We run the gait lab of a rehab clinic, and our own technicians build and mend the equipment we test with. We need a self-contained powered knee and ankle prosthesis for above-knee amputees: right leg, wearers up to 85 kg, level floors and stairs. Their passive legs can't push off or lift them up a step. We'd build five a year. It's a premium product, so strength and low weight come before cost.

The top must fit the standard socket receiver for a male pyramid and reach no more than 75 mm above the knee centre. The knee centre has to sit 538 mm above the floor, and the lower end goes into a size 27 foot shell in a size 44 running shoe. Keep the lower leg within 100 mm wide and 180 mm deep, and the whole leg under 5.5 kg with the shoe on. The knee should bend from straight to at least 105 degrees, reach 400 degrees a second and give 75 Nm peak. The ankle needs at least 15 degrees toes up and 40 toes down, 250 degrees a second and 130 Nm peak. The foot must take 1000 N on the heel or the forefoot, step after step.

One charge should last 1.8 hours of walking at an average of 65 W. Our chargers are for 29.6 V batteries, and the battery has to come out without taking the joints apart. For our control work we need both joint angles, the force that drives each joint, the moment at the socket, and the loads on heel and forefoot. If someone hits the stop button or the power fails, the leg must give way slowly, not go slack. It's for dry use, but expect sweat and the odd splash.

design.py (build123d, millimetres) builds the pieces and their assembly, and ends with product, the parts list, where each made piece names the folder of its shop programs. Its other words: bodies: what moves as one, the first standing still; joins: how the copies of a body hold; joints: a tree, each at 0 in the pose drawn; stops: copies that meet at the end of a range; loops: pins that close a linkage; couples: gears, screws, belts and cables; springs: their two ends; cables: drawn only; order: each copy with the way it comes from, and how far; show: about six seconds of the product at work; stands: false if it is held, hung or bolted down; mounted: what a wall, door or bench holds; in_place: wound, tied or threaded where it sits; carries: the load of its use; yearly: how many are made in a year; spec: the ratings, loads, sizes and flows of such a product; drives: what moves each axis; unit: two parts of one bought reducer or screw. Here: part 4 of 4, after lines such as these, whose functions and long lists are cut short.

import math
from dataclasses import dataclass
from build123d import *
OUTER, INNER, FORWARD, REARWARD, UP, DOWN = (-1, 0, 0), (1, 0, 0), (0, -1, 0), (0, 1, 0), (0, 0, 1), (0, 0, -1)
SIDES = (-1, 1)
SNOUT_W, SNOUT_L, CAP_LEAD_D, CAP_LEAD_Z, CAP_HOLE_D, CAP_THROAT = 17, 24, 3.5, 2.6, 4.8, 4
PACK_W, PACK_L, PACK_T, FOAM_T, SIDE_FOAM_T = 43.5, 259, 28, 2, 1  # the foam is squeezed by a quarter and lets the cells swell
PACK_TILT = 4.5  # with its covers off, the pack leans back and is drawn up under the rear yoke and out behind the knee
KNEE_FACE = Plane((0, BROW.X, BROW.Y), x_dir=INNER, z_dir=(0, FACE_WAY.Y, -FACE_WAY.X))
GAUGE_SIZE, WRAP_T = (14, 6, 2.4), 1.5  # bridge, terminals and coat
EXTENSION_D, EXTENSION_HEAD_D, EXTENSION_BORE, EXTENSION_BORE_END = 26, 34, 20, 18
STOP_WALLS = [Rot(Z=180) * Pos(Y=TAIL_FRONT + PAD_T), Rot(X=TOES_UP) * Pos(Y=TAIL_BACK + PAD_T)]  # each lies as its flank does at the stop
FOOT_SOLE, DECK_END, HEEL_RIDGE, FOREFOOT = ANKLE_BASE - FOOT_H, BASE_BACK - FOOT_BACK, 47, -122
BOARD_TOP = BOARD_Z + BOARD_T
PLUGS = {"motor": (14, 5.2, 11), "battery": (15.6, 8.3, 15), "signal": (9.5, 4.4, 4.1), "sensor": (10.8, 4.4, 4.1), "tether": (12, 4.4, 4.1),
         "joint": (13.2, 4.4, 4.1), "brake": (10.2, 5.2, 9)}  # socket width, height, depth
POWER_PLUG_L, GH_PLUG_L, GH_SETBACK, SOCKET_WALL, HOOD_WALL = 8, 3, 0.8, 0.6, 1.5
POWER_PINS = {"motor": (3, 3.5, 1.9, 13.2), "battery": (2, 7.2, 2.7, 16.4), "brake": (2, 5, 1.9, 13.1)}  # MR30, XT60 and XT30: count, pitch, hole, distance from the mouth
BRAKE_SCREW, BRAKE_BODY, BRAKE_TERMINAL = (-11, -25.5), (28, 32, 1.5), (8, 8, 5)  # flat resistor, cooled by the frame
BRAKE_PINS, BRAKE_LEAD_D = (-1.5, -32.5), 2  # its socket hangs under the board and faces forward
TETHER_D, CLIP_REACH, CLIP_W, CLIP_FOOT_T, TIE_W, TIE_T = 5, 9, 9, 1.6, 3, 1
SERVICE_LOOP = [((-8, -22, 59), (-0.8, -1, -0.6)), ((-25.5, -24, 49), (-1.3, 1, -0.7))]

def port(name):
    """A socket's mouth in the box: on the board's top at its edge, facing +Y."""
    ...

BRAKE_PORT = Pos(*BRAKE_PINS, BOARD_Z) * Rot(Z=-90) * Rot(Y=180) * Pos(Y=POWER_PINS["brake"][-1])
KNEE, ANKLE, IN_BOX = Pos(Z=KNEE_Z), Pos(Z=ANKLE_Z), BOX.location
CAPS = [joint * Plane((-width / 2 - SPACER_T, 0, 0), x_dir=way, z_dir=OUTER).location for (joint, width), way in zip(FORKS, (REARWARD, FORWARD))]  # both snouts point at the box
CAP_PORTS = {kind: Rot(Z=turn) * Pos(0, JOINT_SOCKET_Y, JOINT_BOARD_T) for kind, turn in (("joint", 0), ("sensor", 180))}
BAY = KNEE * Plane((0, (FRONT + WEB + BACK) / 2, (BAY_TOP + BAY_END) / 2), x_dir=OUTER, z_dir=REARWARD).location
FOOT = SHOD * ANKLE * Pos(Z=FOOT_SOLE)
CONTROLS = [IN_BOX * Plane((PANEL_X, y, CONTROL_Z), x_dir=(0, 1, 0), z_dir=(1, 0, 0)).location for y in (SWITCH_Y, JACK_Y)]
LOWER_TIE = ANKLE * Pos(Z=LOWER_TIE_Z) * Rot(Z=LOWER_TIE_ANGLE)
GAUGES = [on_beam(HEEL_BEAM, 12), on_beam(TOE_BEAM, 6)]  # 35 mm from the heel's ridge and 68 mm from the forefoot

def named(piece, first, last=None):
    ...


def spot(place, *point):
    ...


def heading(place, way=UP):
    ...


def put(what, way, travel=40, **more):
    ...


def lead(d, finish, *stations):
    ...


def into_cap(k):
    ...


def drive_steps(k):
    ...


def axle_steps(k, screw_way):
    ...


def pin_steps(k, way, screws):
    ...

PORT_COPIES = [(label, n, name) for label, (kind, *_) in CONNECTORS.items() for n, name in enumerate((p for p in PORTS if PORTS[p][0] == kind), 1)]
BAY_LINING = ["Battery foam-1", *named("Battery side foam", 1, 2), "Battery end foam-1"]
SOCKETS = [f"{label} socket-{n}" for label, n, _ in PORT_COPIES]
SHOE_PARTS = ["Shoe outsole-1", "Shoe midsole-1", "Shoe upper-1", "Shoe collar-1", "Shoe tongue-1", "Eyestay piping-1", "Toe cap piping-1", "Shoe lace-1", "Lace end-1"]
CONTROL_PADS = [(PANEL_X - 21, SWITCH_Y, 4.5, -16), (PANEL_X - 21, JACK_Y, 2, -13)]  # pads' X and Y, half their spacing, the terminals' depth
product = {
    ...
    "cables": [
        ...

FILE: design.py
        lead(CAP_LEAD_D, "black rubber", *[("shank", spot(LOWER_TIE, (EXTENSION_D + CAP_LEAD_D) / 2, 0, -s * TIE_W / 2), DOWN) for s in SIDES],
             *[("shank", spot(ANKLE, *point), way) for point, way in SERVICE_LOOP], *into_cap(1)),
        *[lead(2, "black rubber", ("foot", spot(gauge, -GAUGE_SIZE[0] / 2, 0, 1.2), start), ("foot", spot(FOOT, *beside), (0, -s, 0.5)),
               ("foot", spot(CAPS[1] * CAP_PORTS["sensor"], 2 * s, GH_PLUG_L, 2), UP))
          for gauge, s, start, beside in zip(GAUGES, (1, -1), (OUTER, (-1, 0.8, 0.6)), ((-24, 5, 24), (-23.5, -32, 39)))],
        *[lead(BRAKE_LEAD_D, "white rubber", ("shank", spot(IN_BOX * BRAKE_PORT, s * POWER_PINS["brake"][1] / 2, POWER_PLUG_L, PLUGS["brake"][1] / 2), FORWARD),
               ("shank", spot(IN_BOX, 35 - 2 * s, -19, 3.5), UP), ("shank", spot(IN_BOX, 22, -7 - 2 * s, 3.5), REARWARD),
               ("shank", spot(IN_BOX * Pos(BRAKE_SCREW), BRAKE_BODY[0] / 2, (BRAKE_BODY[1] - BRAKE_TERMINAL[1]) / 2 - 2 * s, 3.5), REARWARD)) for s in SIDES],
        *[lead(1.2, finish, ("shank", spot(control, s * half, 0, depth), REARWARD), ("shank", spot(IN_BOX, x, y + s * half, BOARD_TOP), INNER))
          for control, (x, y, half, depth) in zip(CONTROLS, CONTROL_PADS) for s, finish in zip(SIDES, ("black rubber", "#c0281e rubber"))],
    ],
    "order": [
        *drive_steps(0), *drive_steps(1),
        {"group": "lined cover", "steps": [{"put": ["Battery cover-1"]}, put("Cover foam-1", FORWARD, 10), put("Mouth foam-1", DOWN, 10)]},
        {"group": "lined lower cover", "steps": [{"put": ["Lower cover-1"]}, put("Cover foam-2", FORWARD, 10)]},
        {"group": "foot set", "steps": [
            {"put": ["Ankle block-1"]}, put("Joint bush-3", INNER, 10), put("Joint bush-4", OUTER, 10),
            *[put(copy, heading(wall, DOWN)) for copy, wall in zip(named("Ankle pad", 1, 2), STOP_WALLS)],
            put("Foot-1", DOWN), put(named("Foot screw", 1, 2), DOWN), put(named("Heel screw", 1, 2), UP), put(named("Gauge bridge", 1, 2), OUTER)]},
        {"group": "sensor set", "steps": [
            {"put": ["Moment sensor-1"]}, put("Moment bridge-1", OUTER), put("Sensor clip-1", OUTER), put("Clip screw-3", OUTER),
            put("Pyramid adapter-1", UP), put("Pyramid washer-1", DOWN), put("Pyramid bolt-1", DOWN)]},
        {"group": "keyed extension", "steps": [{"put": ["Shank extension-1"]}, put("Key dowel-1", REARWARD, 15)]},
        {"group": "clipped tether", "steps": [{"put": ["Cable clip-1"]}, put("Tether coupler-1", DOWN, 15)]},
        {"group": "clipped coupler", "steps": [{"put": ["Coupler clip-1"]}, put("Lead coupler-1", DOWN, 20)]},
        {"group": "board set", "steps": [{"put": ["Main board-1"]}, put(SOCKETS, OUTER, 10), put("Brake socket-1", INNER, 10),
                                         put("Brake plug-1", FORWARD, 15)]},  # the resistor's leads reach the board while it is held over the tray
        {"group": "guard set", "steps": [{"put": ["Board guard-1"]}, put(named("Light pipe", 1, 3), OUTER, 20)]},
        {"put": ["Shank frame-1"]}, put("Joint bush-1", INNER, 10), put("Joint bush-2", OUTER, 10),
        put(["Extension pad-1", *named("Dowel", 1, 2)], FORWARD), put(["Knee pad-1", *named("Dowel", 3, 4)], REARWARD),
        put("@keyed extension", DOWN), put(named("Pinch screw", 1, 2), OUTER),
        put(BAY_LINING, REARWARD),
        put("Knee block-1", FORWARD, 70), *axle_steps(0, UP),
        put("@foot set", DOWN, 50), *axle_steps(1, FORWARD),
        *pin_steps(0, FORWARD, "Yoke screw"), *pin_steps(1, REARWARD, "Rear yoke screw"),  # the ankle is pinned with the toes down and its spring slack
        put("Knee plate-1", KNEE_FACE.z_dir, 10), put(named("Plate screw", 1, 6), KNEE_FACE.z_dir, 10),
        put("@sensor set", UP), put(named("Adapter screw", 1, 4), UP, 50),
        put("Board tray-1", OUTER), put(named("Insert", 1, 4), OUTER), put(named("Tray screw", 1, 3), OUTER), put("Brake resistor-1", OUTER), put("Resistor screw-1", OUTER),
        put("@board set", OUTER), put(named("Standoff", 1, 4), OUTER),
        put("Charge socket-1", FORWARD, 20), put("Socket nut-1", REARWARD, 20), {"put": ["Power switch-1"], "path": [[0, 15, 0], [-20, 0, 0]]}, put("Switch nut-1", FORWARD, 20),
        put("Battery pack-1", heading(Rot(X=-PACK_TILT)), 300, turn={"at": spot(BAY, 0, -PACK_L / 2, PACK_T / 2), "axis": OUTER, "angle": PACK_TILT}), put("Grommet-1", REARWARD, 20),
        {"put": ["@lined lower cover"], "path": [[0, 4, 0], [0, 0, -46], [70, 0, 0]]},
        {"put": ["@lined cover"], "path": [[0, 6, 0], [0, 0, 29], [0, 7, 0], [0, 0, 27], [70, 0, 0]]}, put(named("Cover screw", 1, 10), REARWARD),
        *[put(f"{label} plug-{n}", heading(IN_BOX * port(name), (0, 1, 0)), 15) for label, n, name in PORT_COPIES],  # their latches lie open until the guard goes on
        put("@guard set", OUTER), put(named("Guard screw", 1, 4), OUTER),
        put("@clipped tether", FORWARD), put("Clip screw-1", FORWARD), put("@clipped coupler", OUTER), put("Clip screw-2", OUTER),
        {"put": ["Long cable tie-1", "Short cable tie-1"], "in_place": "tied"},
        {"put": ["Foot shell-1"], "path": [[0, -140, -20]]}, {"put": SHOE_PARTS, "path": [[0, -150, -80]]},  # both are pulled on by hand, and the shoe is laced
    ],
    "show": [
        {"move": {"knee": 15, "ankle": -10}, "seconds": 0.7}, {"move": {"knee": 40, "ankle": 20}, "seconds": 0.6}, {"move": {"knee": 65, "ankle": -5}, "seconds": 0.5},
        {"move": {"knee": 0, "ankle": 0}, "seconds": 0.8}, {"move": {"knee": 110, "ankle": -18}, "seconds": 1.3}, {"move": {"knee": 90, "ankle": 42}, "seconds": 0.9},
        {"move": {"knee": 0, "ankle": 0}, "seconds": 1.3},
    ],
    "carries": [{"on": ["Foot-1"], "newtons": 1000, "way": UP}],  # a wearer of 85 kg, walking
    "stands": False,
    "mounted": ["Pyramid adapter-1"],  # the wearer's socket holds the pyramid
    "spec": {"grams": 4550, "volts": 29.6, "watts": 65, "run_hours": 1.8,
             "loads": [*[{"on": "Foot-1", "newtons": 1000, "way": UP, "at": spot(FOOT, 0, y, 0)} for y in (FOREFOOT, HEEL_RIDGE)],
                       {"joint": "knee", "newton_metres": 75}, {"joint": "ankle", "newton_metres": 130}]},
}
